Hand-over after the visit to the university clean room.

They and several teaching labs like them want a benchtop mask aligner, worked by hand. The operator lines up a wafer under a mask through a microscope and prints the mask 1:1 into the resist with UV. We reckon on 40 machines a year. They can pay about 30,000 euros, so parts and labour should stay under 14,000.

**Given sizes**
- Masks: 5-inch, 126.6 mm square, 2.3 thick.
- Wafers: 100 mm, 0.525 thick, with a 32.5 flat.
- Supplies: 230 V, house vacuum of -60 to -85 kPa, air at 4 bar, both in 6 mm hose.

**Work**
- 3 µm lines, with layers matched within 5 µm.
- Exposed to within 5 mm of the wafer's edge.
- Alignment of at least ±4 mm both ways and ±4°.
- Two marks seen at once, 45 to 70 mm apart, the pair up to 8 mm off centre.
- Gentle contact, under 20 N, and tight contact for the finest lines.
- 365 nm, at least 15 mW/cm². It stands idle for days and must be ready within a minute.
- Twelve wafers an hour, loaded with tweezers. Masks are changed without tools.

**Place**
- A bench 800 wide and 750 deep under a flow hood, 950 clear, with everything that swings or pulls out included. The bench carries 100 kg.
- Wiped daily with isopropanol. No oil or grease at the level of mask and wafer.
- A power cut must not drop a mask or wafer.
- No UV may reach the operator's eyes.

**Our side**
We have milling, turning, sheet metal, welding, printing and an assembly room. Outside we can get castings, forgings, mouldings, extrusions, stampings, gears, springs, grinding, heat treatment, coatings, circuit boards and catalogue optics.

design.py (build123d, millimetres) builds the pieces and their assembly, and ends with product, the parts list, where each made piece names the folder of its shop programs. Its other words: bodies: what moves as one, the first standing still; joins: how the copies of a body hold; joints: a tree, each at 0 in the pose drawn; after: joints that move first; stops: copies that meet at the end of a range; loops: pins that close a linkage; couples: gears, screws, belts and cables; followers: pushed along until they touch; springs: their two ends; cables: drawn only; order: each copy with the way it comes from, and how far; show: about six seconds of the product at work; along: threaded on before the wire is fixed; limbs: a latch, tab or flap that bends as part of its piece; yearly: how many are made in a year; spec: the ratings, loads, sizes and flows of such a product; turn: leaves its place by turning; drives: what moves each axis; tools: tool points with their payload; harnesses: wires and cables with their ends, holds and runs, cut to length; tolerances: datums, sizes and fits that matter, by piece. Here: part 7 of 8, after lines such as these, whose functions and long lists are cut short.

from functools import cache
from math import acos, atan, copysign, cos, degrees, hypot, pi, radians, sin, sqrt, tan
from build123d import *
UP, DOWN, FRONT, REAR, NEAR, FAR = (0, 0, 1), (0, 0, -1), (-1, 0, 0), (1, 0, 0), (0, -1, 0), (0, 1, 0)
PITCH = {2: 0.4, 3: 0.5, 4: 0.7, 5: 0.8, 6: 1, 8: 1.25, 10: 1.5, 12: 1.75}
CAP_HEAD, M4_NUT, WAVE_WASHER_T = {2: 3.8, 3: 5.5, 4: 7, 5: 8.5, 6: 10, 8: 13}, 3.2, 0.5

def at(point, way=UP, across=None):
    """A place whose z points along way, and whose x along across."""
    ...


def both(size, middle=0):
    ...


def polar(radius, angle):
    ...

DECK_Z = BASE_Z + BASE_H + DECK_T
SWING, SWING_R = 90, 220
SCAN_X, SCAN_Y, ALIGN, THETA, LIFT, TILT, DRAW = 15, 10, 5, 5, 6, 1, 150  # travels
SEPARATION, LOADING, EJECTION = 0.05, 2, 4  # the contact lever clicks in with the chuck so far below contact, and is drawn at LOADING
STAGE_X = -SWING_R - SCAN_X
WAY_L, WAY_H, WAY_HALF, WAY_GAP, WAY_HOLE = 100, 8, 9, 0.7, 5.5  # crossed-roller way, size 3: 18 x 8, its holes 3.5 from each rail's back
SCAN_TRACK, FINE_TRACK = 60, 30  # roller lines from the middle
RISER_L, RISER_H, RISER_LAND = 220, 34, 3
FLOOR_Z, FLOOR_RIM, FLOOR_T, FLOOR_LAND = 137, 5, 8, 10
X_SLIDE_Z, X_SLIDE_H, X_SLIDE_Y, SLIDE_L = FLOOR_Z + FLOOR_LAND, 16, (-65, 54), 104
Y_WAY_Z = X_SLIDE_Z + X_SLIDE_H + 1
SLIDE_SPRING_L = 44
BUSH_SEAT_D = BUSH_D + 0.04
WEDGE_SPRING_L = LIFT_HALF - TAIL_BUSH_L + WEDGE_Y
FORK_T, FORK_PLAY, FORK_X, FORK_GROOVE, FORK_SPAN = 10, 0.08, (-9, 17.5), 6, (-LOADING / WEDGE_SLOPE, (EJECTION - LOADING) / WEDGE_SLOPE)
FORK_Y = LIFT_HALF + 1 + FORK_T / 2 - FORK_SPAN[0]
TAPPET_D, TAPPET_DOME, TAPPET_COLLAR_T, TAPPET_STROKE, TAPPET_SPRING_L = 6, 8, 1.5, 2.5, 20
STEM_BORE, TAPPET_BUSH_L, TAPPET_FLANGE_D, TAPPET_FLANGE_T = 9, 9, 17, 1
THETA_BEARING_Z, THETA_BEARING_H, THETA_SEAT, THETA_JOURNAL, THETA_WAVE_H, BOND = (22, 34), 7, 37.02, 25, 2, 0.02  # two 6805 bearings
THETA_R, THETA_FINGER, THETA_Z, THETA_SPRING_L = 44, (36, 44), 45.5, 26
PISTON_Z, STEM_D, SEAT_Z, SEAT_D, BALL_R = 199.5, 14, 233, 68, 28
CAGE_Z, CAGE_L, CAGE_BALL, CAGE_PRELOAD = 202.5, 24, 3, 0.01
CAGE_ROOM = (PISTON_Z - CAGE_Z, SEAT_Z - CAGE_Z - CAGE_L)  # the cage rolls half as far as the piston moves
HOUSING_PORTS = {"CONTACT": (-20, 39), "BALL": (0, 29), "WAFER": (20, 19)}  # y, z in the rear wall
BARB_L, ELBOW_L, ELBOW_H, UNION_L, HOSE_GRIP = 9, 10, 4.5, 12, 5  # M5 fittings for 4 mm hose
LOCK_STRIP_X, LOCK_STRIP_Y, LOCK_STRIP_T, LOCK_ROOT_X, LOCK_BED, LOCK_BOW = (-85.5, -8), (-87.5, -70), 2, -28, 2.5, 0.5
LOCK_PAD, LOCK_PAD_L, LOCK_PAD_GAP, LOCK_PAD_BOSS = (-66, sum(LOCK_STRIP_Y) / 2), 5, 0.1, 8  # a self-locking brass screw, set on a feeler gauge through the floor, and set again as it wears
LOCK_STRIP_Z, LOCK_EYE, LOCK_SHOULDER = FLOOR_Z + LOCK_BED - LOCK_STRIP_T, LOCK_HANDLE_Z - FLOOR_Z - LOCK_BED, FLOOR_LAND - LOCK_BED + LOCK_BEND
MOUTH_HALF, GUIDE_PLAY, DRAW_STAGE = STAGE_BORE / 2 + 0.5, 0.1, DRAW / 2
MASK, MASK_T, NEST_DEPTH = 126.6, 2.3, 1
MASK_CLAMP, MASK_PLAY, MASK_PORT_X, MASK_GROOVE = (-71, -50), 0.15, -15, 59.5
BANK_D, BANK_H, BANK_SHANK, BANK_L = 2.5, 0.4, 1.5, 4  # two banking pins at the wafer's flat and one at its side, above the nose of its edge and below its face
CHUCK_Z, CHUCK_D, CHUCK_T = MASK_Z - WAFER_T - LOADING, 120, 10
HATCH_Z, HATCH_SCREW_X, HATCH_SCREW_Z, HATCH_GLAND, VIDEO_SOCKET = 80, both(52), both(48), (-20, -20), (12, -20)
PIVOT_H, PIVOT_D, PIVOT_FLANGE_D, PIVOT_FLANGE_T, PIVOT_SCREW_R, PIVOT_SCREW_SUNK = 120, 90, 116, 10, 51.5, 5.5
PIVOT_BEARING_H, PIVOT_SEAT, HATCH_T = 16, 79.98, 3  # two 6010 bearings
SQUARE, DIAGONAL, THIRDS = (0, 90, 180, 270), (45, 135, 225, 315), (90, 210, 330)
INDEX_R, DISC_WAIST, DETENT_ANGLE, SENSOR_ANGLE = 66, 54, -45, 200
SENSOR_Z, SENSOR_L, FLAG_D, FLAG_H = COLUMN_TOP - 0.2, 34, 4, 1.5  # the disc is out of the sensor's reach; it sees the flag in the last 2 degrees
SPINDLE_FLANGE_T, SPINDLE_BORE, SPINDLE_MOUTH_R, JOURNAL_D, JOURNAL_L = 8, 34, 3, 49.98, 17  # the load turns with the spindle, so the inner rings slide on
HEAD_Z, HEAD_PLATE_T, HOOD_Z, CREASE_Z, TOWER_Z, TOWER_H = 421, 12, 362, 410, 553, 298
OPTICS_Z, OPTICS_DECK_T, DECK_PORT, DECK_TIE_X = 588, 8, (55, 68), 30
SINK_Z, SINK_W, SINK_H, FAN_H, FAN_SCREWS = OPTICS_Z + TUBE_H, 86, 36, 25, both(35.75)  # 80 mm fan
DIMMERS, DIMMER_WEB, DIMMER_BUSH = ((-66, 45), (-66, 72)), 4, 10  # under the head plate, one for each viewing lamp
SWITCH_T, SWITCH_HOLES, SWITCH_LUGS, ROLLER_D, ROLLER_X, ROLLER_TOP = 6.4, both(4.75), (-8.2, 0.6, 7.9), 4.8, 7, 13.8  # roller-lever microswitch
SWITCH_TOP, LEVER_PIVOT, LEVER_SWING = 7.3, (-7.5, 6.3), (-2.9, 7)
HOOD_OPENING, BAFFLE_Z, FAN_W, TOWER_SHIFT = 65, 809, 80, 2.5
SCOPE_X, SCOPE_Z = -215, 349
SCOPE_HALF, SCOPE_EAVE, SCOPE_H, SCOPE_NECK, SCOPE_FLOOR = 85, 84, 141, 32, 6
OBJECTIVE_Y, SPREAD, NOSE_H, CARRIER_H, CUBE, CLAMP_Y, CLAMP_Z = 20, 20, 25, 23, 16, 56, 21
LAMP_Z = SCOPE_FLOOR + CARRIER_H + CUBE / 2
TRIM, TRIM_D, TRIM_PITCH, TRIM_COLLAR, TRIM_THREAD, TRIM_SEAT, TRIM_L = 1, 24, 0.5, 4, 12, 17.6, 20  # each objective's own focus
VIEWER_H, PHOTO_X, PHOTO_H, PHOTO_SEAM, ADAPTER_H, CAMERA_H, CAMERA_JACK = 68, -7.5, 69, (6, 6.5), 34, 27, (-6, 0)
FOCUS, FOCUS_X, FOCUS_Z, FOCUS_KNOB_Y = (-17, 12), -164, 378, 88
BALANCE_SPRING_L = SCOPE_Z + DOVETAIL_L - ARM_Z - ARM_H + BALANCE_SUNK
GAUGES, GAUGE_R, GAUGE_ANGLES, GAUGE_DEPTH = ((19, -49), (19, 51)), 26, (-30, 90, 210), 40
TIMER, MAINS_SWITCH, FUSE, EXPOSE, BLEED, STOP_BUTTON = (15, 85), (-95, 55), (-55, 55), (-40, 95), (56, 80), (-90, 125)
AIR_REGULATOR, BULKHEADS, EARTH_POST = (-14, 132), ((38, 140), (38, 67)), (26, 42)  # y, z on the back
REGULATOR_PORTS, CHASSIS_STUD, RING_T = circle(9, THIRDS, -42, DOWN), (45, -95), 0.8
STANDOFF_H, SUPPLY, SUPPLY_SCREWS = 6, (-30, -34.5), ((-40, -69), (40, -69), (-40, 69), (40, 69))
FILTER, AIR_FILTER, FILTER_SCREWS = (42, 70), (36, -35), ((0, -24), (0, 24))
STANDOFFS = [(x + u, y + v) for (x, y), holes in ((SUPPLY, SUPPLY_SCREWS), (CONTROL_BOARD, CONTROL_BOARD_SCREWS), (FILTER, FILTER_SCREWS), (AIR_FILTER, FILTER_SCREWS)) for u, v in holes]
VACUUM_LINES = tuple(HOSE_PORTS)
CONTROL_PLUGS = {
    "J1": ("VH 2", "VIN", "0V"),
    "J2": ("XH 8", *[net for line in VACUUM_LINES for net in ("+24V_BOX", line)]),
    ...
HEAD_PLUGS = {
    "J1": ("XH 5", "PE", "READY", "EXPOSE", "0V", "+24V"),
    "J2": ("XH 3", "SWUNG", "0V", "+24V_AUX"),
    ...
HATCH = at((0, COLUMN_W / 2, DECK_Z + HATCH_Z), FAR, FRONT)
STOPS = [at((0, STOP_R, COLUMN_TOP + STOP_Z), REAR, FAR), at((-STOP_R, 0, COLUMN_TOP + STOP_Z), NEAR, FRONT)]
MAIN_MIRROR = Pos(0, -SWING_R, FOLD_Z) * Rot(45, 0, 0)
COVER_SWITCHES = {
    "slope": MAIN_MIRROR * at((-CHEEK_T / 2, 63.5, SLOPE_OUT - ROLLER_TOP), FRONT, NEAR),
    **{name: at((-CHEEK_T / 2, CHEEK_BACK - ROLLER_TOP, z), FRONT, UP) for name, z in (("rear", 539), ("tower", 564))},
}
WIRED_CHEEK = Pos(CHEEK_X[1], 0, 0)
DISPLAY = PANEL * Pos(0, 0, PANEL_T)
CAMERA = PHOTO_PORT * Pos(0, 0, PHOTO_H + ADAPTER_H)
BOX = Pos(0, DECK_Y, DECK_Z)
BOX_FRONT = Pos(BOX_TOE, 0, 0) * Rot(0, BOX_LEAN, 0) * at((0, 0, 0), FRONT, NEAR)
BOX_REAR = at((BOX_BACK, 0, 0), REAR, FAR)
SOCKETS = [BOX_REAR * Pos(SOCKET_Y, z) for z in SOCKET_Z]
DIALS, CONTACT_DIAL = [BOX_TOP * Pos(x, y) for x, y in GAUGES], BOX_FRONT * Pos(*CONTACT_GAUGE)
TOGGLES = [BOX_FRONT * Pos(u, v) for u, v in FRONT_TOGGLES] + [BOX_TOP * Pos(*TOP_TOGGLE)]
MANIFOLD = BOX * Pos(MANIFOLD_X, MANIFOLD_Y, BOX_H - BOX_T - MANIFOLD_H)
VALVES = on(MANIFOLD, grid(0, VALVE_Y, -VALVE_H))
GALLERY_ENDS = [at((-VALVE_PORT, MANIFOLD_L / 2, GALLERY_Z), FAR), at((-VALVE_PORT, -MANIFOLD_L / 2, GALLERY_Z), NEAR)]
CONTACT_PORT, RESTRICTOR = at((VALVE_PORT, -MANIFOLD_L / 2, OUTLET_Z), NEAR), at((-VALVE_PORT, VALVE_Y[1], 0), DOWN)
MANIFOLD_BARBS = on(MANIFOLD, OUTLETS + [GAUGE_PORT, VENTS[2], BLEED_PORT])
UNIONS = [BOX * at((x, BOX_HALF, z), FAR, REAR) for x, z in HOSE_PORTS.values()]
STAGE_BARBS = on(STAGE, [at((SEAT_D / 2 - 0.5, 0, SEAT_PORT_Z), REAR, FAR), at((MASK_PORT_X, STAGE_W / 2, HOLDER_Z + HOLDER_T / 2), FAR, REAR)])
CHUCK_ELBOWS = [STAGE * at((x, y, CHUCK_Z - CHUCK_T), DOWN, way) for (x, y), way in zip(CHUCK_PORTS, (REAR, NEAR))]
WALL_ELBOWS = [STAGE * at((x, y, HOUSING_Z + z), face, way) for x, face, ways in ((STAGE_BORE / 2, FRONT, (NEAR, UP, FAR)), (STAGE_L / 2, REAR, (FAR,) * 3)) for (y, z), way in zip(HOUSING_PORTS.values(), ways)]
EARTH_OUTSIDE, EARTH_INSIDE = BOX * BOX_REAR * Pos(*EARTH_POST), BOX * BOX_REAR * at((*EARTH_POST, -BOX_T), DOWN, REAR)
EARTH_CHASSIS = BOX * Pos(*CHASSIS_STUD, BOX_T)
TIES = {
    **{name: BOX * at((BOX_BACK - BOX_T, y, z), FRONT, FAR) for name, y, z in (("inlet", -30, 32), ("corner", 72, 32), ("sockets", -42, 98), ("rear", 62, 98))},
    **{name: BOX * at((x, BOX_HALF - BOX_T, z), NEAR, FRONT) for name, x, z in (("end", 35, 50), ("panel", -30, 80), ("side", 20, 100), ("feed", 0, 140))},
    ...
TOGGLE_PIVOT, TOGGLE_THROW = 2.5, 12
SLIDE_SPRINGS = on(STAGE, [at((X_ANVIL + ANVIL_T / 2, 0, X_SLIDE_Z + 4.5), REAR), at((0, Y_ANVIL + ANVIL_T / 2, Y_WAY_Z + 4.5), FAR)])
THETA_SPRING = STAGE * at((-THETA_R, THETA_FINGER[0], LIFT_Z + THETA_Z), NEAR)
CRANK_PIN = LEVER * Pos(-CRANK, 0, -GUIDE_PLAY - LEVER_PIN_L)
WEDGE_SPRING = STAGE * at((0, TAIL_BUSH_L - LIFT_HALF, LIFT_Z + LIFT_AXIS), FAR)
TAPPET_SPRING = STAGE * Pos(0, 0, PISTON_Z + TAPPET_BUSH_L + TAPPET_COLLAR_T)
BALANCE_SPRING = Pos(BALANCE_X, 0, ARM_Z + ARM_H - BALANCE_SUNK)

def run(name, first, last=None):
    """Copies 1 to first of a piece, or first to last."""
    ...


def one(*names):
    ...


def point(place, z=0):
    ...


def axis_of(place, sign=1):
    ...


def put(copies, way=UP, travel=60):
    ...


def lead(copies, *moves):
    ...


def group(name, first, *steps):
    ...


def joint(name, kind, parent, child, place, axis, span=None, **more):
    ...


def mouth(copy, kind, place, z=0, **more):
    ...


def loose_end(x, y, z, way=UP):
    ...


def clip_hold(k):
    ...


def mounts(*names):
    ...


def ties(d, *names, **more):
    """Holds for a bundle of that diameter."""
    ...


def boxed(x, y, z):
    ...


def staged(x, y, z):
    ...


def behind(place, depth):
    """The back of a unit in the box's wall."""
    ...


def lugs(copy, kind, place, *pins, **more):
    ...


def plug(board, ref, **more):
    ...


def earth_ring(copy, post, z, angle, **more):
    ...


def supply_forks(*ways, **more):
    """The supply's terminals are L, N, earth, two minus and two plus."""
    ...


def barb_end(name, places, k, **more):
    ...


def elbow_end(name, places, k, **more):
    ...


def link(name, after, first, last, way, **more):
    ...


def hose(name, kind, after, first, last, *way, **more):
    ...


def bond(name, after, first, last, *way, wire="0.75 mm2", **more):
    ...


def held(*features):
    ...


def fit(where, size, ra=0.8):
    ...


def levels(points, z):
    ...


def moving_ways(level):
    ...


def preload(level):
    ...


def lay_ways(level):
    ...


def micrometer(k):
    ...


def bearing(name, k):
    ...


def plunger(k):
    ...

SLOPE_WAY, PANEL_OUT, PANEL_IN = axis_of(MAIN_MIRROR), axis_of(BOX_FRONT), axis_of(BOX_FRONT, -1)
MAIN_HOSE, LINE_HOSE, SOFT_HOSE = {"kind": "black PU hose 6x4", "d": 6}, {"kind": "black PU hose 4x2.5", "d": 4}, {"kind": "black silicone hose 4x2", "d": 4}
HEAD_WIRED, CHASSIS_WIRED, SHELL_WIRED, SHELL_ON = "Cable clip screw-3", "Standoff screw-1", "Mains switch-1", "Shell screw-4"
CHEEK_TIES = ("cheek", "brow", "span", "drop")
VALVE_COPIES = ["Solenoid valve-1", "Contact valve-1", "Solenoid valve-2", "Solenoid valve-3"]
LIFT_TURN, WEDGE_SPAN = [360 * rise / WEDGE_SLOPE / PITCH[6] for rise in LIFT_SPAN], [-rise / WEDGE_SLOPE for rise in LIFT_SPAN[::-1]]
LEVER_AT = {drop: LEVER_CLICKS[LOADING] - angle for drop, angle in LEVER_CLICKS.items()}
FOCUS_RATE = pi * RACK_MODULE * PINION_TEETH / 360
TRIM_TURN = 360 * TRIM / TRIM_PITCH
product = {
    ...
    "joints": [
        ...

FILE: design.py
        *[joint(f"{side} focus", "screw", f"{side} field", f"{side} ring", (SCOPE_X, y, SCOPE_Z - NOSE_H + TRIM_THREAD), UP, both(TRIM_TURN), pitch=TRIM_PITCH, holds_by=[f"Focus O-ring-{k}", f"Nosepiece-{k}"])
          for k, side, y in ((1, "left", OBJECTIVE_Y), (2, "right", -OBJECTIVE_Y))],
        joint("fan", "hinge", "turret", "fan rotor", (0, 0, SINK_Z + SINK_H + FAN_H / 2), UP),
        *[joint(f"{name} switch", "hinge", "frame", f"toggle {k}", point(BOX * place, TOGGLE_PIVOT), Plane(place).x_dir, (0, 2 * TOGGLE_THROW), holds_by=[f"Toggle lever-{k}", f"Toggle switch-{k}"])
          for k, (name, place) in enumerate(zip(("ball lock", "wafer", "mask", "contact"), TOGGLES), 1)],
        *[joint(f"{name} interlock", "hinge", "turret", f"{name} lever", point(WIRED_CHEEK * place * Pos(*LEVER_PIVOT), SWITCH_T / 2), axis_of(place), LEVER_SWING) for name, place in COVER_SWITCHES.items()],
    ],
    "limbs": [{"name": "lock nose", "of": "Lock strip-1", "box": [[LOCK_STRIP_X[0] - 1, LOCK_STRIP_Y[0] - 1, -0.5], [LOCK_ROOT_X, LOCK_STRIP_Y[1] + 1, LOCK_PAD_L]], "with": ["Lock pad-1"],
               "at": staged(LOCK_ROOT_X, LOCK_PAD[1], LOCK_STRIP_Z + LOCK_STRIP_T / 2), "axis": list(NEAR), "range": [0, 1]}],
    "stops": [
        {"joint": "swing", "at": 0, "between": ["Index disc-1", "Stop bush-1"]},
        {"joint": "swing", "at": -SWING, "between": ["Index disc-1", "Stop bush-2"]},
        {"joint": "drawer runner", "at": 0, "between": ["Left guide-1", "Stage housing-1"]},
        {"joint": "drawer runner", "at": DRAW_STAGE, "between": ["Drawer runner-1", "Latch pin-1"]},
        {"joint": "mask drawer", "at": 0, "between": ["Drawer front-1", "Drawer runner-1"]},
        {"joint": "mask drawer", "at": DRAW_STAGE, "between": ["Drawer stop screw-1", "Drawer runner-1"]},
        *[{"joint": "contact lever", "at": LEVER_AT[drop], "between": ["Contact lever-1", "Lever stop pin-1"]} for drop in (0, EJECTION)],
        {"joint": "tappet", "at": 0, "between": ["Lift tappet-1", "Tappet bush-1"]},
        {"joint": "tappet", "at": TAPPET_STROKE, "between": ["Lift tappet-1", "Lift piston-1"]},
        *[{"joint": "cage", "at": end, "between": ["Ball cage-1", stop]} for end, stop in zip(CAGE_ROOM, ("Tappet bush-1", "Lift piston-1"))],
        *[{"joint": name, "at": end, "between": pair} for name, ends, pair in (
            ("scan y", both(SCAN_Y), ["Saddle-1", "Riser-1"]),
            ("scan x", (0, 2 * SCAN_X), ["Scan stop pin-1", "Saddle-1"]),
            ("align x", both(ALIGN), ["X anvil-1", "Stage floor-1"]),
            ("align y", both(ALIGN), ["Y anvil-1", "X slide-1"]),
            ("wedge", WEDGE_SPAN, ["Wedge-1", "Lift body-1"]),
            ("focus", FOCUS, ["Focus slide-1", "Focus stop pin-1"]),
            ("left objective", (0, SPREAD), ["Nosepiece-1", "Microscope bridge-1"]),
            ("right objective", (0, SPREAD), ["Nosepiece-2", "Microscope bridge-1"])) for end in ends],
    ],
    "loops": [{"between": ["fork", "lever"], "type": "slot", "at": point(CRANK_PIN, FORK_GROOVE / 2), "axis": list(REAR), "along": list(UP)}],
    "couples": [
        {"follows": "wedge", "drive": "lift knob", "ratio": -PITCH[6] / 360, "between": ["Wedge nut-1", "Lift screw-1"]},
        {"follows": "focus", "drive": "focus knob", "ratio": FOCUS_RATE, "between": ["Focus rack-1", "Focus pinion-1"]},
    ],
    "followers": [
        {"joint": "align x", "between": ["X anvil-1", "Micrometer thimble-1"], "toward": -1},
        {"joint": "align y", "between": ["Y anvil-1", "Micrometer thimble-2"], "toward": -1},
        {"joint": "theta", "between": ["Theta arm-1", "Micrometer thimble-3"], "toward": -1},
        {"joint": "lift", "between": ["Lift tappet-1", "Wedge-1"], "toward": -1},
        {"joint": "indicator", "between": ["Indicator plunger-1", "Indicator finger-1"], "toward": 1},
        *[{"joint": name, "between": [f"Plunger ball-{k}", seat], "toward": 1} for k, (name, seat) in enumerate((("y detent", "Saddle-1"), ("x detent", "Stage floor-1"), ("key plunger", "Key pin-1"), ("lever detent", "Lever bracket-1")), 1)],
        *[{"joint": f"absorber {k}", "between": [f"Absorber rod-{k}", "Index disc-1"], "toward": 1} for k in (1, 2)],
        {"joint": "lock nose", "between": ["lock nose", "Lock post-1"], "toward": -1},
        {"joint": "detent", "between": ["Detent ball-1", "Index disc-1"], "toward": 1},
        *[{"joint": f"{name} interlock", "between": [lever, cover], "toward": 1} for name, lever, cover in zip(COVER_SWITCHES, run("Interlock lever", 3), ("Sloped cover-1", "Rear cover-2", "Tower back-1"))],
    ],
    "springs": [
        {"copy": "Slide spring-1", "from": ["x slide", point(SLIDE_SPRINGS[0])], "to": ["stage", point(SLIDE_SPRINGS[0], SLIDE_SPRING_L)]},
        {"copy": "Slide spring-2", "from": ["y slide", point(SLIDE_SPRINGS[1])], "to": ["x slide", point(SLIDE_SPRINGS[1], SLIDE_SPRING_L)]},
        {"copy": "Theta spring-1", "from": ["theta rotor", point(THETA_SPRING)], "to": ["y slide", point(THETA_SPRING, THETA_SPRING_L)]},
        {"copy": "Wedge spring-1", "from": ["y slide", point(WEDGE_SPRING)], "to": ["wedge", point(WEDGE_SPRING, WEDGE_SPRING_L)]},
        {"copy": "Tappet spring-1", "from": ["tappet", point(TAPPET_SPRING)], "to": ["piston", point(TAPPET_SPRING, TAPPET_SPRING_L)]},
        {"copy": "Balance spring-1", "from": ["turret", point(BALANCE_SPRING)], "to": ["microscope", point(BALANCE_SPRING, BALANCE_SPRING_L)]},
    ],
    "drives": [{"joint": "fan", "by": ["Fan frame-1", "Fan rotor-1"], "rated": 0.003, "peak": 0.006, "speed": 18000, "brake": False}],
    "tools": [{"on": "Wafer chuck-1", "at": [STAGE_X, 0, CHUCK_Z], "payload_kg": 0.1}],
    # Supplies: 230 V 0.6 A from the lowest socket through fuse, mains switch and stop button to the 24 V 4.2 A supply, which feeds the control board.
    # Behind its 0.75 A fuse lie the timer (0.1 A) and the toggles, each with its solenoid valve (0.08 A).
    # Behind its 2 A fuse the middle socket and the head cable feed the head board: current regulator (0.9 A), fan, viewing lamps and position sensor (0.2 A).
    # Each viewing lamp hangs on a current sink, which its dimmer sets from dark to full. The supply's minus is earthed at the chassis stud.
    # The sensor's output passes the interlocks of sloped cover, rear cover and tower in series, and becomes READY.
    # READY lets the expose button or the foot switch on the top socket start the timer, whose contact passes READY on as EXPOSE.
    # READY pulls the head board's relay in the LEDs' plus lead, without load; EXPOSE turns on the transistor in their minus lead (1.65 A), which also limits them to 2.4 A.
    # Either one cuts the beam, and a buzzer across the LEDs sounds whenever they burn. The camera is fed over its coax.
    # Vacuum: lower bulkhead, filter, gallery and gauge, valves, unions, stage. The contact line lies behind a 0.4 restrictor, with its own bleed valve and gauge.
    # Air: upper bulkhead, regulator and gauge, filter, third port of the ball's valve.
    # Without power, mask, wafer and ball stay on vacuum, the air is shut off, and only the contact vacuum is vented.
    "harnesses": [
        # Head and column
        {"name": "Microscope", "after": "Camera plug boot-1",
         "ends": {"camera": mouth("Camera-1", "BNC", CAMERA * Pos(*CAMERA_JACK), CAMERA_H + 52, drawn="Camera plug boot-1"),
                  "right": {"on": "Viewing lamp-2", "by": "lead", "at": [SCOPE_X + 4.3, -SCOPE_HALF - 14, SCOPE_Z + LAMP_Z + 4.3], "out": [1, 0, 1]},
                  "left": {"on": "Viewing lamp-1", "by": "lead", "at": [SCOPE_X + 4.3, SCOPE_HALF + 14, SCOPE_Z + LAMP_Z + 4.3], "out": [1, 0, 1]},
                  "board": plug("Head", "J3", after=HEAD_WIRED), "monitor": mouth("Video socket-1", "BNC", HATCH * at((*VIDEO_SOCKET, HATCH_T), DOWN), 19)},
         "holds": {"arm": clip_hold(1), "hub": clip_hold(2), **ties(4.4, "lamps", after=HEAD_WIRED), **ties(3.6, "coax", after=mounts("coax")[0])},
         "runs": [["camera", 428, [-235, -17, 811], [-219, -42, 778], [-197, -58, 720], [-158, -76, 631], [-114, -84, 540], "coax", 142, [-112, -22, 450], [-118, 2, 420], "arm", 24,
                   "hub", 385, [-30, 0, 409], [-5, -7, 370], [-4, -9, 210], [-8, -30, 150], "monitor"],
                  ["right", 215, [-180, -98, 422], [-158, -70, 448], [-130, -20, 425], "arm"],
                  ["left", 215, [-180, 98, 422], [-158, 70, 448], [-130, 20, 425], "arm"],
                  ["hub", 125, [-20, -4, 411], [8, -4, 420], [12, 14, 436], "lamps", 58, [20, 48, 462], "board"]],
         "cables": [{"kind": "coax", "d": 3.6, "from": "camera", "to": "monitor", "amps": 0.2},
                    *[{"kind": "2x0.08 cable", "d": 2.2, "from": lamp, "to": "board", "cores": [["+24V_AUX", "1", str(k), "red", 0.05], [HEAD_PLUGS["J3"][k + 1], "2", str(k + 1), "black", 0.05]]} for lamp, k in (("right", 1), ("left", 3))]]},
        {"name": "Head cable", "after": HEAD_WIRED,
         "ends": {"box": mouth("Socket-1", "M17 5", BOX * SOCKETS[1], 42, drawn="Signal plug-1", after="Signal plug-1"), "board": plug("Head", "J1", fitted_in_place=True)},
         "holds": {"gland": {"by": "Column gland-1", "at": point(HATCH * Pos(*HATCH_GLAND), 10), "along": list(FAR)}, "plate": clip_hold(3)},
         "runs": [["box", 690, [150, -280, 135], [158, -275, 75], [165, -240, 40], [165, -160, 70], [135, -30, 116], [105, 70, 138], [70, 140, 138], [25, 130, 135],
                   "gland", 415, [12, 25, 142], [6, 5, 190], [3, 8, 380], [-14, 16, 430], "plate", 140, [-36, 68, 452], [-26, 74, 485], [-4, 77, 495], "board"]],
         "cables": [{"kind": "5x0.34 cable", "d": 5.6, "from": "box", "to": "board", "cores": [
             ["+24V", "1", "5", "red", 1.2], ["0V", "2", "4", "black", 1.2], ["EXPOSE", "3", "3", "white", 0.01], ["READY", "4", "2", "grey", 0.02], ["PE", "5", "1", "green-yellow", 0]]}]},
        {"name": "Sensor lead", "after": HEAD_WIRED,
         "ends": {"probe": mouth("Position sensor-1", "lead", at((*polar(INDEX_R, SENSOR_ANGLE), SENSOR_Z - SENSOR_L), DOWN)), "board": plug("Head", "J2")},
         "holds": ties(3, "column", "sensor"),
         "runs": [["probe", 112, "column", 380, [-40, -10, 150], [-8, 6, 190], [-6, 6, 380], [-3, 16, 430], "sensor", 88, [2, 54, 474], "board"]],
         "cables": [{"kind": "3x0.14 cable", "d": 3, "from": "probe", "to": "board", "cores": [["+24V_AUX", "1", "3", "brown", 0.03], ["0V", "2", "2", "blue", 0.01], ["SWUNG", "3", "1", "black", 0.02]]}]},
        {"name": "Dimmer loom", "after": HEAD_WIRED,
         "ends": {**{side: lugs(f"Dimmer-{k}", "solder", at((*place, HEAD_Z + DIMMER_BUSH), UP, REAR), (-1.5, 0), (1.5, 0)) for k, side, place in zip((1, 2), ("right", "left"), DIMMERS)}, "board": plug("Head", "J8")},
         "holds": ties(2.4, "dimmers"),
         "runs": [["right", 55, "dimmers", 45, "board"], ["left", 30, "dimmers"]],
         "wires": [["DIM1", "board.1", "right.1", "AWG26 white", 0.01], ["DIM2", "board.3", "left.1", "AWG26 grey", 0.01], ["0V", "board.2", "left.2", "AWG26 black", 0.01], ["0V", "left.2", "right.2", "AWG26 black", 0.01]]},
        {"name": "Interlock loom", "after": "Interlock screw-6",
         "ends": {**{name: lugs(f"Interlock switch-{k}", "solder", WIRED_CHEEK * place * at((0, -6.4, SWITCH_T / 2), NEAR, REAR), *[(x, 0) for x in SWITCH_LUGS[:2]]) for k, (name, place) in enumerate(COVER_SWITCHES.items(), 1)},
                  "board": plug("Head", "J7")},
         "holds": {**ties(1.9, "brow", "span"), **ties(3.3, "drop")},
         "runs": [["slope", 75, "brow", 92, "span", 60, "drop", 90, [56, 54, 495], "board"], ["rear", 45, "drop"], ["tower", 65, "drop"]],
         "wires": [[net, f"board.{k + 1}", f"{list(COVER_SWITCHES)[k // 2]}.{k % 2 + 1}", "AWG26 yellow", 0.02] for k, net in enumerate(HEAD_PLUGS["J7"][1:])]},
        {"name": "Tower loom", "after": "Lens tube screw-4",
         "ends": {**{ref: plug("Head", ref) for ref in ("J4", "J5", "J6")}, "leds": plug("LED", "J1"), "fan": mouth("Fan frame-1", "lead", at((24, 40, SINK_Z + SINK_H + 6), FAR)),
                  "regulator": mouth("Current regulator-1", "pluggable 5.08 4", DISPLAY * at((22, -8, -36), DOWN), row=list(REAR))},
         "holds": {**ties(4.7, "cheek", "low", "high"), "deck": {"tie": "Optics deck-1", "at": [DECK_TIE_X, DECK_PORT[1], OPTICS_Z + 2.4], "along": list(REAR)}},
         "runs": [["J4", 70, "cheek"], ["J6", 70, "cheek"], ["J5", 76, "cheek", 112, [60, DECK_PORT[1], 540], [*DECK_PORT, 580], "deck", 90, "low", 66, "high", 70, [0, 52, 745], "leds"],
                  ["high", 110, [18, 56, 770], "fan"], ["low", 150, [25, 35, 680], [52, 0, 690], "regulator"]],
         "wires": [["+24V_AUX", "J4.1", "fan.1", "AWG26 red", 0.1], ["0V", "J4.2", "fan.2", "AWG26 black", 0.1], ["LED+", "J6.2", "leds.1", "AWG24 orange", 1.6], ["LED-", "J6.1", "leds.2", "AWG24 grey", 1.6],
                   *[[net, f"J5.{k}", f"regulator.{k}", f"AWG22 {colour}", amps] for k, (net, colour, amps) in enumerate(zip(HEAD_PLUGS["J5"][1:], ("red", "black", "orange", "grey"), (0.9, 0.9, 1.6, 1.6)), 1)]]},

        # Mains and earth in the box
        {"name": "Mains loom", "after": SHELL_WIRED,
         "ends": {"socket": lugs("Mains inlet-1", "solder", behind(SOCKETS[0], 12), *[polar(4.5, a) for a in THIRDS]), "earth": earth_ring("Earth stud-1", EARTH_INSIDE, M4_NUT, 200),
                  "fuse": lugs("Fuse holder-1", "solder", behind(BOX_FRONT * Pos(*FUSE), 32), (-3, 0), (3, 0)),
                  "switch": lugs("Mains switch-1", "spade 4.8", behind(BOX_FRONT * Pos(*MAINS_SWITCH), 14), *[(u, v) for v in both(3.5) for u in both(5)]),
                  "stop": lugs("Stop button-1", "spade 2.8", behind(BOX_FRONT * Pos(*STOP_BUTTON), 34), *[(u, v) for v in both(4.5) for u in both(4.5)]), "supply": supply_forks(1, 2, after=SHELL_ON)},
         "holds": {**ties(6.5, "inlet", "corner", "end", "panel"), **ties(5, "mains", after=SHELL_ON)},
         "runs": [*[{"via": way, "cover": "sleeve"} for way in (["socket", 75, "inlet", 104, "corner", 70, "end", 76, "panel", 75, "switch"], ["panel", 95, "fuse"], ["panel", 105, boxed(-45, 108, 85), boxed(-20, 92, 100), "stop"],
                                                                 ["inlet", 145, boxed(50, -68, 46), boxed(0, -70, 50), "mains", 100, boxed(-58, -90, 46), boxed(-56, -116, 38), "supply"])], ["inlet", 55, "earth"]],
         "wires": [*[["L", *ends, "0.75 mm2 brown", 0.6] for ends in (("socket.1", "fuse.1"), ("fuse.2", "switch.1"), ("switch.2", "stop.1"), ("stop.2", "supply.1"))],
                   *[["N", *ends, "0.75 mm2 blue", 0.6] for ends in (("socket.2", "switch.3"), ("switch.4", "stop.3"), ("stop.4", "supply.2"))], ["PE", "socket.3", "earth.1", "0.75 mm2 green-yellow"]]},
        bond("Chassis bond", "Earth nut-3", earth_ring("Earth stud-1", EARTH_INSIDE, 2 * M4_NUT + RING_T, 330), earth_ring("Chassis earth stud-1", EARTH_CHASSIS, 2 * RING_T, 60, after=SHELL_ON), 135, boxed(60, 45, 16), "bond", 65, holds=ties(2.4, "bond", after=SHELL_ON)),
        bond("Head bond", "Earth nut-3", earth_ring("Earth stud-1", EARTH_INSIDE, 2 * M4_NUT + 2 * RING_T, 250), mouth("Socket-1", "solder", behind(SOCKETS[1], 12) * Pos(6, 0)), 125),
        bond("Supply bond", CHASSIS_WIRED, earth_ring("Chassis earth stud-1", EARTH_CHASSIS, 0, 225), supply_forks(3), 95, boxed(-10, -117, 8)),
        link("Minus bond", CHASSIS_WIRED, earth_ring("Chassis earth stud-1", EARTH_CHASSIS, RING_T, 195), supply_forks(4), [85, boxed(-5, -112, 14)], wires=[["PE>0V", "a.1", "b.1", "0.75 mm2 green-yellow"]]),

        # 24 V in the box
        link("Supply lead", mounts("supply")[0], supply_forks(6, 5), plug("Control", "J1"), [130, boxed(-10, -108, 42), boxed(0, -60, 39), "supply", 110], holds=ties(4, "supply"), wires=[["VIN", "a.1", "b.1", "0.75 mm2 red", 1.7], ["0V", "a.2", "b.2", "0.75 mm2 black", 1.7]]),
        {"name": "Toggle loom", "after": SHELL_WIRED,
         "ends": {**{line: lugs(f"Toggle switch-{k}", "solder", behind(place, 18), (0, -5), (0, 5)) for k, (line, place) in enumerate(zip(("BALL", "WAFER", "MASK", "CONTACT"), TOGGLES), 1)},
                  "board": plug("Control", "J2", after=SHELL_ON)},
         "holds": ties(4.8, "upper", "lower", "toggles"),
         "runs": [["CONTACT", 78, "upper", 76, "lower", 41, "toggles"], {"via": ["toggles", 140, boxed(-62, 15, 40), "board"], "cover": "sleeve"}, ["MASK", 48, "upper"], ["WAFER", 80, "lower"], ["BALL", 55, "lower"]],
         "wires": [wire for k, line in enumerate(VACUUM_LINES, 1) for wire in (["+24V_BOX", f"board.{2 * k - 1}", f"{line}.1", "AWG24 red", 0.08], [line, f"board.{2 * k}", f"{line}.2", "AWG24 violet", 0.08])]},
        {"name": "Valve loom", "after": SHELL_WIRED,
         "ends": {**{line: mouth(valve, "lead", place * at((-2, 0, -9), REAR), row=list(FAR)) for line, valve, place in zip(VACUUM_LINES, VALVE_COPIES, VALVES)},
                  "board": plug("Control", "J3", after=SHELL_ON)},
         "holds": {"fork": {"at": boxed(-18, 50, 92), "along": list(FAR)}},
         "runs": [["MASK", 95, "fork", 150, "board"], ["CONTACT", 75, "fork"], ["BALL", 50, "fork"], ["WAFER", 30, "fork"]],
         "wires": [wire for k, line in enumerate(VACUUM_LINES, 1) for wire in ([line, f"board.{2 * k - 1}", f"{line}.1", "AWG24 red", 0.08], ["0V", f"board.{2 * k}", f"{line}.2", "AWG24 black", 0.08])]},
        {"name": "Timer loom", "after": SHELL_WIRED,
         "ends": {"timer": lugs("Timer-1", "ferrule", behind(BOX_FRONT * Pos(*TIMER), 62), *[(7.5 * k, 0) for k in range(-2, 3)]),
                  "button": lugs("Expose button-1", "solder", behind(BOX_FRONT * Pos(*EXPOSE), 20), (-2.5, 0), (2.5, 0)), "board": plug("Control", "J4", after=SHELL_ON)},
         "holds": {"fork": {"at": boxed(-22, 35, 68), "along": list(FAR)}},
         "runs": [["timer", 60, "fork", 110, "board"], ["button", 65, "fork"]],
         "wires": [[net, f"board.{k}", f"timer.{k}" if k < 6 else f"button.{k - 5}", f"AWG24 {colour}", 0.1]
                   for k, (net, colour) in enumerate(zip(CONTROL_PLUGS["J4"][1:], ("red", "black", "white", "grey", "orange", "violet", "black")), 1)]},
        {"name": "Socket loom", "after": SHELL_WIRED,
         "ends": {"head": lugs("Socket-1", "solder", behind(SOCKETS[1], 12), *[polar(6, 72 * pin) for pin in range(1, 5)]), "pedal": lugs("Pedal socket-1", "solder", behind(SOCKETS[2], 12), (-3, 0), (3, 0)),
                  "board": plug("Control", "J5", after=SHELL_ON)},
         "holds": ties(4.6, "sockets", "rear", "side"),
         "runs": [["head", 50, "sockets", 106, "rear", 88, "side", 145, boxed(-8, 100, 85), "board"], ["pedal", 60, "sockets"]],
         "wires": [["+24V", "board.6", "head.1", "AWG22 red", 1.2], ["0V", "board.5", "head.2", "AWG22 black", 1.2], ["EXPOSE", "board.2", "head.3", "AWG22 white", 0.01], ["READY", "board.3", "head.4", "AWG22 grey", 0.02],
                   ["PEDAL", "board.4", "pedal.1", "AWG22 violet", 0.01], ["0V", "board.1", "pedal.2", "AWG22 black", 0.01]]},

        # Vacuum and air in the box
        hose("Vacuum inlet", MAIN_HOSE, SHELL_WIRED, mouth("Bulkhead-2", "fitting", behind(BOX_REAR * Pos(*BULKHEADS[1]), 16)),
             mouth("Vacuum filter-1", "fitting", BOX * Pos(FILTER[0], FILTER[1] + 10, STANDOFF_H + 30), after=SHELL_ON), 148, boxed(18, 46, 72), boxed(20, 72, 86), boxed(40, 82, 70)),
        hose("Vacuum feed", MAIN_HOSE, SHELL_WIRED, mouth("Gallery fitting-1", "fitting", MANIFOLD * GALLERY_ENDS[0], 15),
             mouth("Vacuum filter-1", "fitting", BOX * Pos(FILTER[0], FILTER[1] - 10, STANDOFF_H + 30), after=SHELL_ON), 67, "feed", 150, boxed(50, 90, 110), holds=ties(6, "feed")),
        hose("Vacuum gauge line", LINE_HOSE, SHELL_WIRED, barb_end("Manifold barb", MANIFOLD_BARBS, 5), mouth("Gauge-2", "fitting", behind(DIALS[1], GAUGE_DEPTH)), 100),
        hose("Bleed line", LINE_HOSE, SHELL_WIRED, barb_end("Manifold barb", MANIFOLD_BARBS, 7), mouth("Bleed valve-1", "fitting", behind(BOX_FRONT * Pos(*BLEED), 24)), 185, boxed(4, -12, 140), boxed(-5, -45, 95), boxed(-40, -56, 68)),
        hose("Contact gauge line", LINE_HOSE, SHELL_WIRED, mouth("Gauge fitting-1", "fitting", MANIFOLD * CONTACT_PORT, 15), mouth("Contact gauge-1", "fitting", behind(CONTACT_DIAL, GAUGE_DEPTH)),
             145, boxed(-12, -100, 150), boxed(4, -82, 132), boxed(-15, -60, 120)),
        hose("Air inlet", MAIN_HOSE, SHELL_WIRED, mouth("Bulkhead-1", "fitting", behind(BOX_REAR * Pos(*BULKHEADS[0]), 16)), mouth("Air regulator-1", "fitting", BOX * BOX_REAR * Pos(*AIR_REGULATOR) * REGULATOR_PORTS[2]), 108, boxed(30, 38, 138), boxed(10, 16, 132)),
        hose("Air feed", LINE_HOSE, SHELL_WIRED, mouth("Air regulator-1", "fitting", BOX * BOX_REAR * Pos(*AIR_REGULATOR) * REGULATOR_PORTS[0]),
             mouth("Air filter-1", "fitting", BOX * Pos(AIR_FILTER[0], AIR_FILTER[1] - 10, STANDOFF_H + 30), after=SHELL_ON), 150, boxed(8, -12, 125), boxed(28, -38, 80)),
        hose("Clean air line", LINE_HOSE, SHELL_WIRED, barb_end("Manifold barb", MANIFOLD_BARBS, 6), mouth("Air filter-1", "fitting", BOX * Pos(AIR_FILTER[0], AIR_FILTER[1] + 10, STANDOFF_H + 30), after=SHELL_ON), 150, boxed(8, 8, 110), boxed(30, -15, 75)),
        hose("Air gauge line", LINE_HOSE, SHELL_WIRED, mouth("Air regulator-1", "fitting", BOX * BOX_REAR * Pos(*AIR_REGULATOR) * REGULATOR_PORTS[1]), mouth("Gauge-1", "fitting", behind(DIALS[0], GAUGE_DEPTH)), 130, boxed(12, -25, 108)),
        {"name": "Valve hoses", "after": "Gallery fitting-1",
         "ends": {**{line: barb_end("Manifold barb", MANIFOLD_BARBS, k) for k, line in enumerate(VACUUM_LINES, 1)},
                  **{f"{line} union": mouth(f"Hose union-{k}", "fitting", place * at((0, 0, HOSE_GRIP - UNION_L), DOWN), after=SHELL_WIRED) for k, (line, place) in enumerate(zip(VACUUM_LINES, UNIONS), 1)}},
         "holds": {**ties(9.6, "hoses", after=SHELL_WIRED), "fork": {"at": point(TIES["hoses"] * Pos(20, 0), 9), "along": list(Plane(TIES["hoses"]).x_dir)}},
         "runs": [["hoses", 20, "fork"],
                  *[[line, length, [*point(barb, BARB_L + 14)[:2], DECK_Z + 143], "hoses"] for line, barb, length in zip(VACUUM_LINES, MANIFOLD_BARBS, (126, 108, 100, 105))],
                  *[["fork", length, f"{line} union"] for line, length in zip(VACUUM_LINES, (115, 115, 110, 110))]],
         "cables": [{**LINE_HOSE, "from": line, "to": f"{line} union"} for line in VACUUM_LINES]},

        # From the box to the stage, and inside it
        hose("Mask line", SOFT_HOSE, "Shell screw-4", barb_end("Hose union", UNIONS, 1), barb_end("Stage barb", STAGE_BARBS, 2), 540, [-90, 60, 85], [-160, 170, 100], [-220, 190, 200]),
        *[hose(f"{line.capitalize()} line", SOFT_HOSE, "Shell screw-4", barb_end("Hose union", UNIONS, k + 2), elbow_end("Wall elbow", WALL_ELBOWS, k + 4), length, [-108, y, 135])
          for k, (line, length, y) in enumerate(zip(HOUSING_PORTS, (320, 265, 215), (85, 72, 60)))],
        hose("Contact tail", SOFT_HOSE, "@housing", elbow_end("Wall elbow", WALL_ELBOWS, 1), elbow_end("Chuck elbow", CHUCK_ELBOWS, 2), 140, staged(62, -62, 212)),
        hose("Ball tail", SOFT_HOSE, "@piston", elbow_end("Wall elbow", WALL_ELBOWS, 2), barb_end("Stage barb", STAGE_BARBS, 1), 88),
        hose("Wafer tail", SOFT_HOSE, "@housing", elbow_end("Wall elbow", WALL_ELBOWS, 3), elbow_end("Chuck elbow", CHUCK_ELBOWS, 1), 150, staged(70, 65, 200)),

        # Outside
        {"name": "Mains cord",
         "ends": {"box": mouth("Mains inlet-1", "M17 3", BOX * SOCKETS[0], 54, drawn="Mains plug-1"), "wall": loose_end(160, -292, 2)},
         "runs": [["box", 160, [155, -288, 100], "wall"]],
         "cables": [{"kind": "3x0.75 cable", "d": 5.8, "from": "box", "to": "wall", "cores": [["L", "1", "1", "brown", 0.6], ["N", "2", "2", "blue", 0.6], ["PE", "3", "3", "green-yellow", 0]]}]},
        {"name": "Foot switch cord",
         "ends": {"box": mouth("Pedal socket-1", "M17 2", BOX * SOCKETS[2], 42, drawn="Pedal plug-1"), "pedal": loose_end(153, -306, 2)},
         "runs": [["box", 225, [143, -292, 175], [150, -304, 90], "pedal"]],
         "cables": [{"kind": "2x0.25 cable", "d": 4.5, "from": "box", "to": "pedal", "cores": [["PEDAL", "1", "1", "white", 0.01], ["0V", "2", "2", "black", 0.01]]}]},
        bond("Earth lead", "Shell screw-4", earth_ring("Earth stud-1", EARTH_OUTSIDE, M4_NUT, 110), loose_end(139, -255, 2),
             195, [105, -190, 130], [132, -195, 114], [155, -215, 88], [150, -236, 52], wire="4 mm2"),
        *[hose(name, MAIN_HOSE, "Earth lock nut-3", mouth(f"Bulkhead collet-{k}", "fitting", BOX * BOX_REAR * Pos(*BULKHEADS[k - 1]), 17), loose_end(x, y, 2), length)
          for k, (name, x, y, length) in enumerate((("Air hose", 180, -205, 250), ("Vacuum hose", 128, -200, 170)), 1)],
    ],

    "tolerances": {
        "Spindle": held(*[fit((JOURNAL_D / 2, 0, z), "js5", 0.4) for z in (-8, 8 - PIVOT_H)]),
        "Bearing housing": held(*[fit((0, 0, z), "JS7") for z in (-8, 8 - PIVOT_H)]),
        "Lift body": held(fit((0, 0, THETA_BEARING_Z[1]), "H7")),
        **{name: held(fit((BUSH_SEAT_D / 2, 0, 3), "js6")) for name in ("Neck bush", "Tail bush")},
        "Theta sleeve": held(fit((0, 0, THETA_BEARING_H), "JS5", 0.2), fit((0, (THETA_JOURNAL - BOND) / 2, THETA_BEARING_H), "h6")),
        "Lift piston": held(fit((STEM_D / 2, 0, CAGE_L / 2), "js5", 0.2)),
        "Tappet bush": held(fit((0, 0, TAPPET_BUSH_L / 2), "H7")),
        "Lift tappet": held(fit((TAPPET_D / 2 - 0.02, 0, 8), "h8")),
        "Lift screw": held(*[face for z in both((FORK_T + FORK_PLAY) / 2, FORK_Y) for face in levels([(4, 0)], z)]),
        "Thrust fork": held(*levels([(8, y) for y in both(FORK_T / 2)], 0)),
        "Banking pin": held(*levels([(0, 0)], BANK_H)),
        "Mask holder": held(*levels([(0, MASK_GROOVE - 5)], NEST_DEPTH)),
        "Riser": held(*levels([(x, 0) for x in both(SCAN_TRACK - WAY_HOLE)], RISER_H + RISER_LAND)),
        "Stage floor": held(*levels([(0, y) for y in both(FINE_TRACK - WAY_HOLE)], FLOOR_LAND)),
        "X slide": held(*levels([(x, 0) for x in both(FINE_TRACK - WAY_HOLE)], Y_WAY_Z - X_SLIDE_Z)),
    },
    # The lock handle, all set screws without a nut, and the screws of ways, anvils, lock strip, contact lever, theta arm, stops, rack and fan go in with thread lock, the restrictor with sealant
    "order": [
        # Base and column
        {"put": ["Base-1"]},
        group("column", "Column-1", put("Position sensor-1"), lead("Sensor nut-1", (0, 0, -60), (50, 0, 0), (0, 0, -200)), lead(mounts("column"), (50, 0, 0), (0, 0, -140))), put(run("Column dowel", 2) + run("Riser dowel", 2)), put("@column"), put(run("Column screw", 4), DOWN),
        *[step for k in range(1, 5) for step in (group(f"foot {k}", f"Foot-{k}", put(f"Foot pad-{k}", DOWN), put(f"Foot nut-{k}")), put(f"@foot {k}", DOWN))],
        put(run("Deck plate", 2)), put(run("Deck mat", 2)), put(run("Deck screw", 8)),
        # Scanning slides
        put("Riser-1"), put(run("Riser screw", 4)), put(plunger(1)),
        *lay_ways(0), put("Saddle-1"), put(moving_ways(0)[2:]), put(preload(0), REAR, 25), put("Scan clamp screw-1", FRONT), put(plunger(2)),
        *lay_ways(1), group("floor", "Stage floor-1", put(one("Scan stop pin", "Lock strip"), DOWN), put(run("Lock strip screw", 2), DOWN), put("Lock pad-1")),
        put("@floor"), put(moving_ways(1)[2:]), put(preload(1), FAR, 25), put("Lock post-1"),
        # Alignment slides
        *lay_ways(2), put("Slide spring-1"),
        group("x slide", "X slide-1", put("X anvil-1", DOWN), put("Anvil screw-1"), put(micrometer(2), NEAR), put("Stem screw-2", REAR)), put("@x slide"), put(moving_ways(2)[2:]), put(preload(2), FAR, 25),
        put("Micrometer post-1"), put(run("Post screw", 2)), put(micrometer(1), FRONT), put("Stem screw-1"),
        *lay_ways(3), put("Slide spring-2"),
        group("y slide", "Y slide-1", put("Y anvil-1", DOWN), put("Anvil screw-2")), put("@y slide"), put(moving_ways(3)[2:]), put(preload(3), REAR, 25),
        # Lift and theta
        group("lift", "Lift body-1", put("Neck bush-1", FAR), put("Tail bush-1", NEAR),
              lead("Wedge spring-1", (0, 12, 0), (0, 0, -40)), put("Wedge-1", DOWN), put("Wedge nut-1", DOWN), put("Lift screw-1", FAR, 100),
              *[put(copy, FAR) for copy in ("Clutch washer-1", "Lift knob-1", "Clutch washer-2", "Clutch spring-1", "Clutch nut washer-1", "Clutch nut-1")]),
        group("bracket", "Theta bracket-1", put(one("Lift indicator", "Indicator plunger"), FRONT), put("Indicator screw-1", REAR)),
        put("@bracket"), put(run("Theta bracket screw", 2), UP, 80), put("Thrust fork-1"), put("@lift", UP, 80), put(run("Lift body screw", 4)),
        group("crank", "Contact lever-1", put("Crank pin-1", FRONT), put(plunger(4), FRONT)),
        group("lever", "Lever bracket-1", *[put(copy, FRONT) for copy in ("Lever stop pin-1", "@crank", "Lever bush-1", "Lever screw-1")]), put("@lever"), put(run("Lever bracket screw", 2)),
        group("theta arm", "Theta arm-1", put(one("Key pin") + run("Lift pin", 3)), put("Theta seat pin-1", NEAR, 15)),
        group("rotor", "Theta sleeve-1", put(bearing("Theta", 1)), put("Theta spacer-1"), put("Theta wave spring-1"), put(bearing("Theta", 2)), put("@theta arm"), put("Theta arm screw-1", FAR, 25)), put("@rotor"), put("Theta spring-1"),
        group("housing", "Stage housing-1", put(run("Wall elbow", 3), FRONT), put(run("Wall elbow", 4, 6), REAR)), put("@housing", UP, 130),
        lead(run("Housing screw", 2), (0, 0, 20), (-40, 0, 0)), lead(run("Housing screw", 3, 4), (0, 0, 20), (30, 0, 0)),
        put("Lock handle-1", FRONT), put(micrometer(3), FAR), put("Stem screw-3"),
        group("piston", "Lift piston-1", *[put(copy, DOWN) for copy in one("Ball cage", "Tappet spring", "Lift tappet", "Tappet bush")], put("Indicator finger-1", FRONT), put("Stage barb-1", REAR), put(plunger(3), REAR)), put("@piston", UP, 90),
        group("chuck", "Wafer chuck-1", put("Chuck pin-1", DOWN), put(run("Banking pin", 3)), put("Contact seal-1"), put(run("Chuck elbow", 2), DOWN)), put("@chuck"),
        group("drawer front", "Drawer front-1", put("Drawer pull-1", FRONT), put("Drawer pull screw-1", REAR)),
        group("holder", "Mask holder-1", put(one("Left guide", "Right guide"), DOWN), put(run("Guide screw", 4)), put("Stage barb-2", FAR), put("Mask clamp-1", DOWN), put("Mask clamp screw-1"),
              put("@drawer front", FRONT), put(run("Drawer front screw", 2), FRONT), put("Drawer runner-1", REAR, 200), put(run("Drawer stop screw", 2), DOWN)),
        group("holder clamp", "Holder clamp screw-1", *[put(copy, FAR) for copy in one("Clamp pin", "Clamp spring", "Clamp plug")]),
        put("@holder", FRONT, 200), put(one("Drawer latch", "Latch pin"), FAR), put("@holder clamp", FAR),
        # Pivot
        put(one("Detent plunger", "Detent ball")), put(run("Stop dowel", 2)),
        group("pivot", "Bearing housing-1", put(bearing("Pivot", 2), DOWN), put("Pivot spacer-1", UP, 120), put(bearing("Pivot", 1))), put("@pivot", UP, 140), put(run("Bearing housing screw", 4)),
        group("stops", "Stop bracket-1", *[put(copies, axis_of(stop), 45) for k, stop in enumerate(STOPS, 1) for copies in ([f"Shock absorber-{k}", f"Absorber rod-{k}"], f"Stop nut-{k}", f"Stop nut-{k + 2}", f"Stop bush-{k}")]),
        put("@stops"), put("Stop bracket screw-1"),
        group("disc", "Index disc-1", put("Sensor flag-1", DOWN)),
        group("spindle", "Spindle-1", put("@disc", DOWN, 160), put("Turret hub-1"), put(run("Index disc screw", 4), DOWN), put(run("Arm dowel", 2), FRONT)), put("@spindle", UP, 160),
        lead("Spindle nut-1", (0, 0, -30), (0, 130, 0)),
        # Microscope
        group("arm", "Microscope arm-1", put("Focus gib-1", FAR, 15), put(run("Gib screw", 3), NEAR, 20), put(run("Gib lock nut", 3), NEAR, 20), put("Focus pinion-1", FAR, 160),
              *[put(f"{name}-{k}", way, 110) for k, way in ((1, FAR), (2, NEAR)) for name in ("Focus sleeve", "Focus spring", "Focus washer", "Focus knob")], put(run("Focus knob screw", 2), REAR)),
        put("@arm", FRONT), put(run("Arm screw", 4), FRONT, 40), put(run("Cable clip", 2)), put(run("Cable clip screw", 2)),
        *[group(f"field {k}", carrier, put(f"Beam splitter-{k}"), put(f"Turning prism-{k}")) for k, carrier in ((1, "Left carrier-1"), (2, "Right carrier-1"))],
        group("prism housing", "Prism housing-1", put("Offset prism-1", DOWN)),
        *[group(f"mount {k}", f"Prism mount-{k}", put(f"Tube lens-{k}", inside), put(f"Porro prism-{k}", outside)) for k, inside, outside in ((1, NEAR, FAR), (2, FAR, NEAR))],
        *[group(f"ring {k}", f"Focus ring-{k}", put(f"Focus O-ring-{k}"), put(f"Objective-{k}", DOWN)) for k in (1, 2)],
        group("relay", "Relay cell-1", put("Relay lens-1")),
        group("balance", "Balance bracket-1", put("Balance rod-1", DOWN)),
        group("focus slide", "Focus slide-1", put("Focus rack-1", REAR), put(run("Rack screw", 2), REAR), put("@balance"), put(run("Balance screw", 2))),
        group("microscope", "Microscope bridge-1", put("Roof prism-1", REAR), *[put(f"@{name} {k}", REAR, 80) for name in ("mount", "field") for k in (1, 2)], put(run("Prism mount screw", 4), FRONT),
              put(run("Nosepiece", 2), DOWN), put("@ring 1", DOWN), put("@ring 2", DOWN),
              put(run("Clamp knob", 2), FRONT), put("Viewing lamp-1", FAR), put("Viewing lamp-2", NEAR), lead("@relay", (0, 0, -12), (60, 0, 0)), put("@prism housing"), put(run("Prism housing screw", 4), UP, 80),
              put("Microscope back-1", REAR), put(run("Microscope back screw", 4), REAR), put("@focus slide", REAR), put(run("Focus slide screw", 4), REAR)),
        put("Balance spring-1"), put("@microscope", UP, 120), put("Focus stop pin-1", FAR, 25),
        put(one("Trinocular head", "Beam selector") + run("Eyepiece tube", 2) + run("Eyepiece", 2)), put("Head clamp screw-1", FAR),
        put("Photo tube-1"), put("Camera adapter-1"), put("Adapter thumb screw-1", (*polar(1, -55), 0)), put("Camera-1"), put(one("Camera plug", "Camera plug boot")),
        # Exposure head
        group("head frame", "Head plate-1", put(run("Cheek", 2), UP, 100), put(run("Cheek screw", 6), DOWN), put("Outlet plate-1", DOWN), put(run("Outlet screw", 4), DOWN), put("Knee plate-1", FAR), put(run("Cover lock washer", 4), FAR), put(run("Knee screw", 4), FAR)),
        put("@head frame", UP, 100), put(run("Head plate screw", 4)),
        put(run("Dimmer", 2), DOWN, 20), put(run("Dimmer nut", 2)), put(run("Head board spacer", 4) + mounts("sensor", "lamps", "dimmers") + ["Cable clip-3"]), put("Head board-1"), put(run("Head board screw", 4) + ["Cable clip screw-3"]),
        group("column cover", "Column cover-1", put(one("Column gland", "Video socket"), FAR), put(one("Gland nut", "Video socket nut"), NEAR)), put("@column cover", FAR), put(run("Column cover screw", 4), FAR),
        group("fold mirror", "Mirror bridge-1", put(run("Mirror spring", 3), SLOPE_WAY), put("Fold mirror plate-1", SLOPE_WAY), put(run("Mirror screw", 3) + run("Mirror lock screw", 3), SLOPE_WAY), put("Fold mirror-1", SLOPE_WAY)),
        put("@fold mirror", UP, 160), put(run("Bridge screw", 2), FRONT, 30), put(run("Bridge screw", 3, 4), REAR),
        put(mounts(*CHEEK_TIES), FRONT, 20), *[put([f"Interlock switch-{k}", f"Interlock lever-{k}"], FRONT) for k in (1, 2, 3)], put(run("Interlock screw", 6), FRONT),
        group("main mirror", "Main mirror plate-1", put("Main mirror-1", axis_of(MAIN_MIRROR, -1))),
        put(run("Mirror spring", 4, 6), SLOPE_WAY), put("@main mirror", SLOPE_WAY), put(run("Mirror screw", 4, 6) + run("Mirror lock screw", 4, 6), SLOPE_WAY),
        group("collimator", "Outlet rim-1", put("Collimator-1"), put("Collimator O-ring-1")), put("@collimator", DOWN), put(run("Rim screw", 4), DOWN),
        put("Optics deck-1"), put(run("Optics deck screw", 4)),
        group("lamp", "Heat sink-1", put("Thermal pad-1", DOWN), put("LED board-1", DOWN), put("LED lens array-1", DOWN), put(run("LED washer", 3), DOWN), put(run("LED screw", 3), DOWN), put(one("Fan frame", "Fan rotor")), put(run("Fan screw", 4))),
        group("illuminator", "Lens tube-1", put("Field lens-1", UP, 150), put("Short spacer-1", UP, 150), put("Clocking pin-1", NEAR), put("Fly-eye lens-1", UP, 150), put("Middle spacer-1", UP, 150), put("Clocking pin-2", NEAR),
              *[put(copy, UP, 150) for copy in ("Fly-eye lens-2", "Aperture plate-1", "Long spacer-1", "Condenser-1", "Lens ring-1")],
              put(mounts("low", "high"), FAR), put("@lamp"), *[lead(f"Lens tube screw-{k}", (0, 0, -20), (*polar(40, a), 0)) for k, a in enumerate(DIAGONAL, 5)]),
        put("@illuminator"), *[lead(f"Lens tube screw-{k}", (0, 0, 20), (*polar(100, a), 0)) for k, a in enumerate(DIAGONAL, 1)],
        group("hood", "Hood-1", put("Hood side-1", FRONT), put("Hood side-2", REAR)), put("@hood", NEAR, 240), put("Sloped cover-1", SLOPE_WAY), put(run("Sloped cover screw", 4), SLOPE_WAY),
        group("rear cover", "Rear cover-1", put("Rear cover-2", REAR)), put("@rear cover", FAR, 200), put(run("Cover lock washer", 5, 8), FAR), put(run("Rear cover screw", 4), FAR), put(mounts("coax"), FRONT, 20),
        group("tower", "Tower-1", put(one("Panel frame", "Air baffle"), FAR, 200), put("Tower back-1", FAR), put("Tower lid-1")), lead("@tower", (0, TOWER_SHIFT, 0), (0, 0, 300)),
        put(run("Cover lock washer", 9, 12), FAR), put(run("Tower screw", 4), FAR), put("Cover lock washer-13", FRONT, 20), put("Tower screw-5", FRONT, 20),
        group("display", "Display panel-1", put(one("Current regulator", "Regulator screen", "Regulator button", "Regulator knob") + run("Regulator key", 3), NEAR)), put("@display", NEAR), put(run("Panel screw", 4), NEAR),
        # Control box
        group("chassis", "Box chassis-1", put(run("Clinch nut", 2), PANEL_IN, 10), put(run("Clinch nut", 3, 4), FRONT, 10), put(run("Standoff", len(STANDOFFS)) + one("Chassis earth stud"), DOWN)),
        put("@chassis"), put(run("Chassis screw", 4)), put(one("Power supply", "Control board", "Vacuum filter", "Air filter")), put(run("Standoff screw", len(STANDOFFS))), put(mounts("supply", "mains", "bond")),
        group("valves", "Manifold-1", put("Restrictor-1", DOWN), put(VALVE_COPIES, DOWN), put(run("Valve screw", 8), DOWN), put(run("Manifold barb", 4), FRONT), put("Manifold barb-5", DOWN), put(run("Manifold barb", 6, 7) + run("Vent filter", 3), REAR),
              put(one("Gallery plug", "Gauge fitting"), NEAR), put("Gallery fitting-1", FAR)),
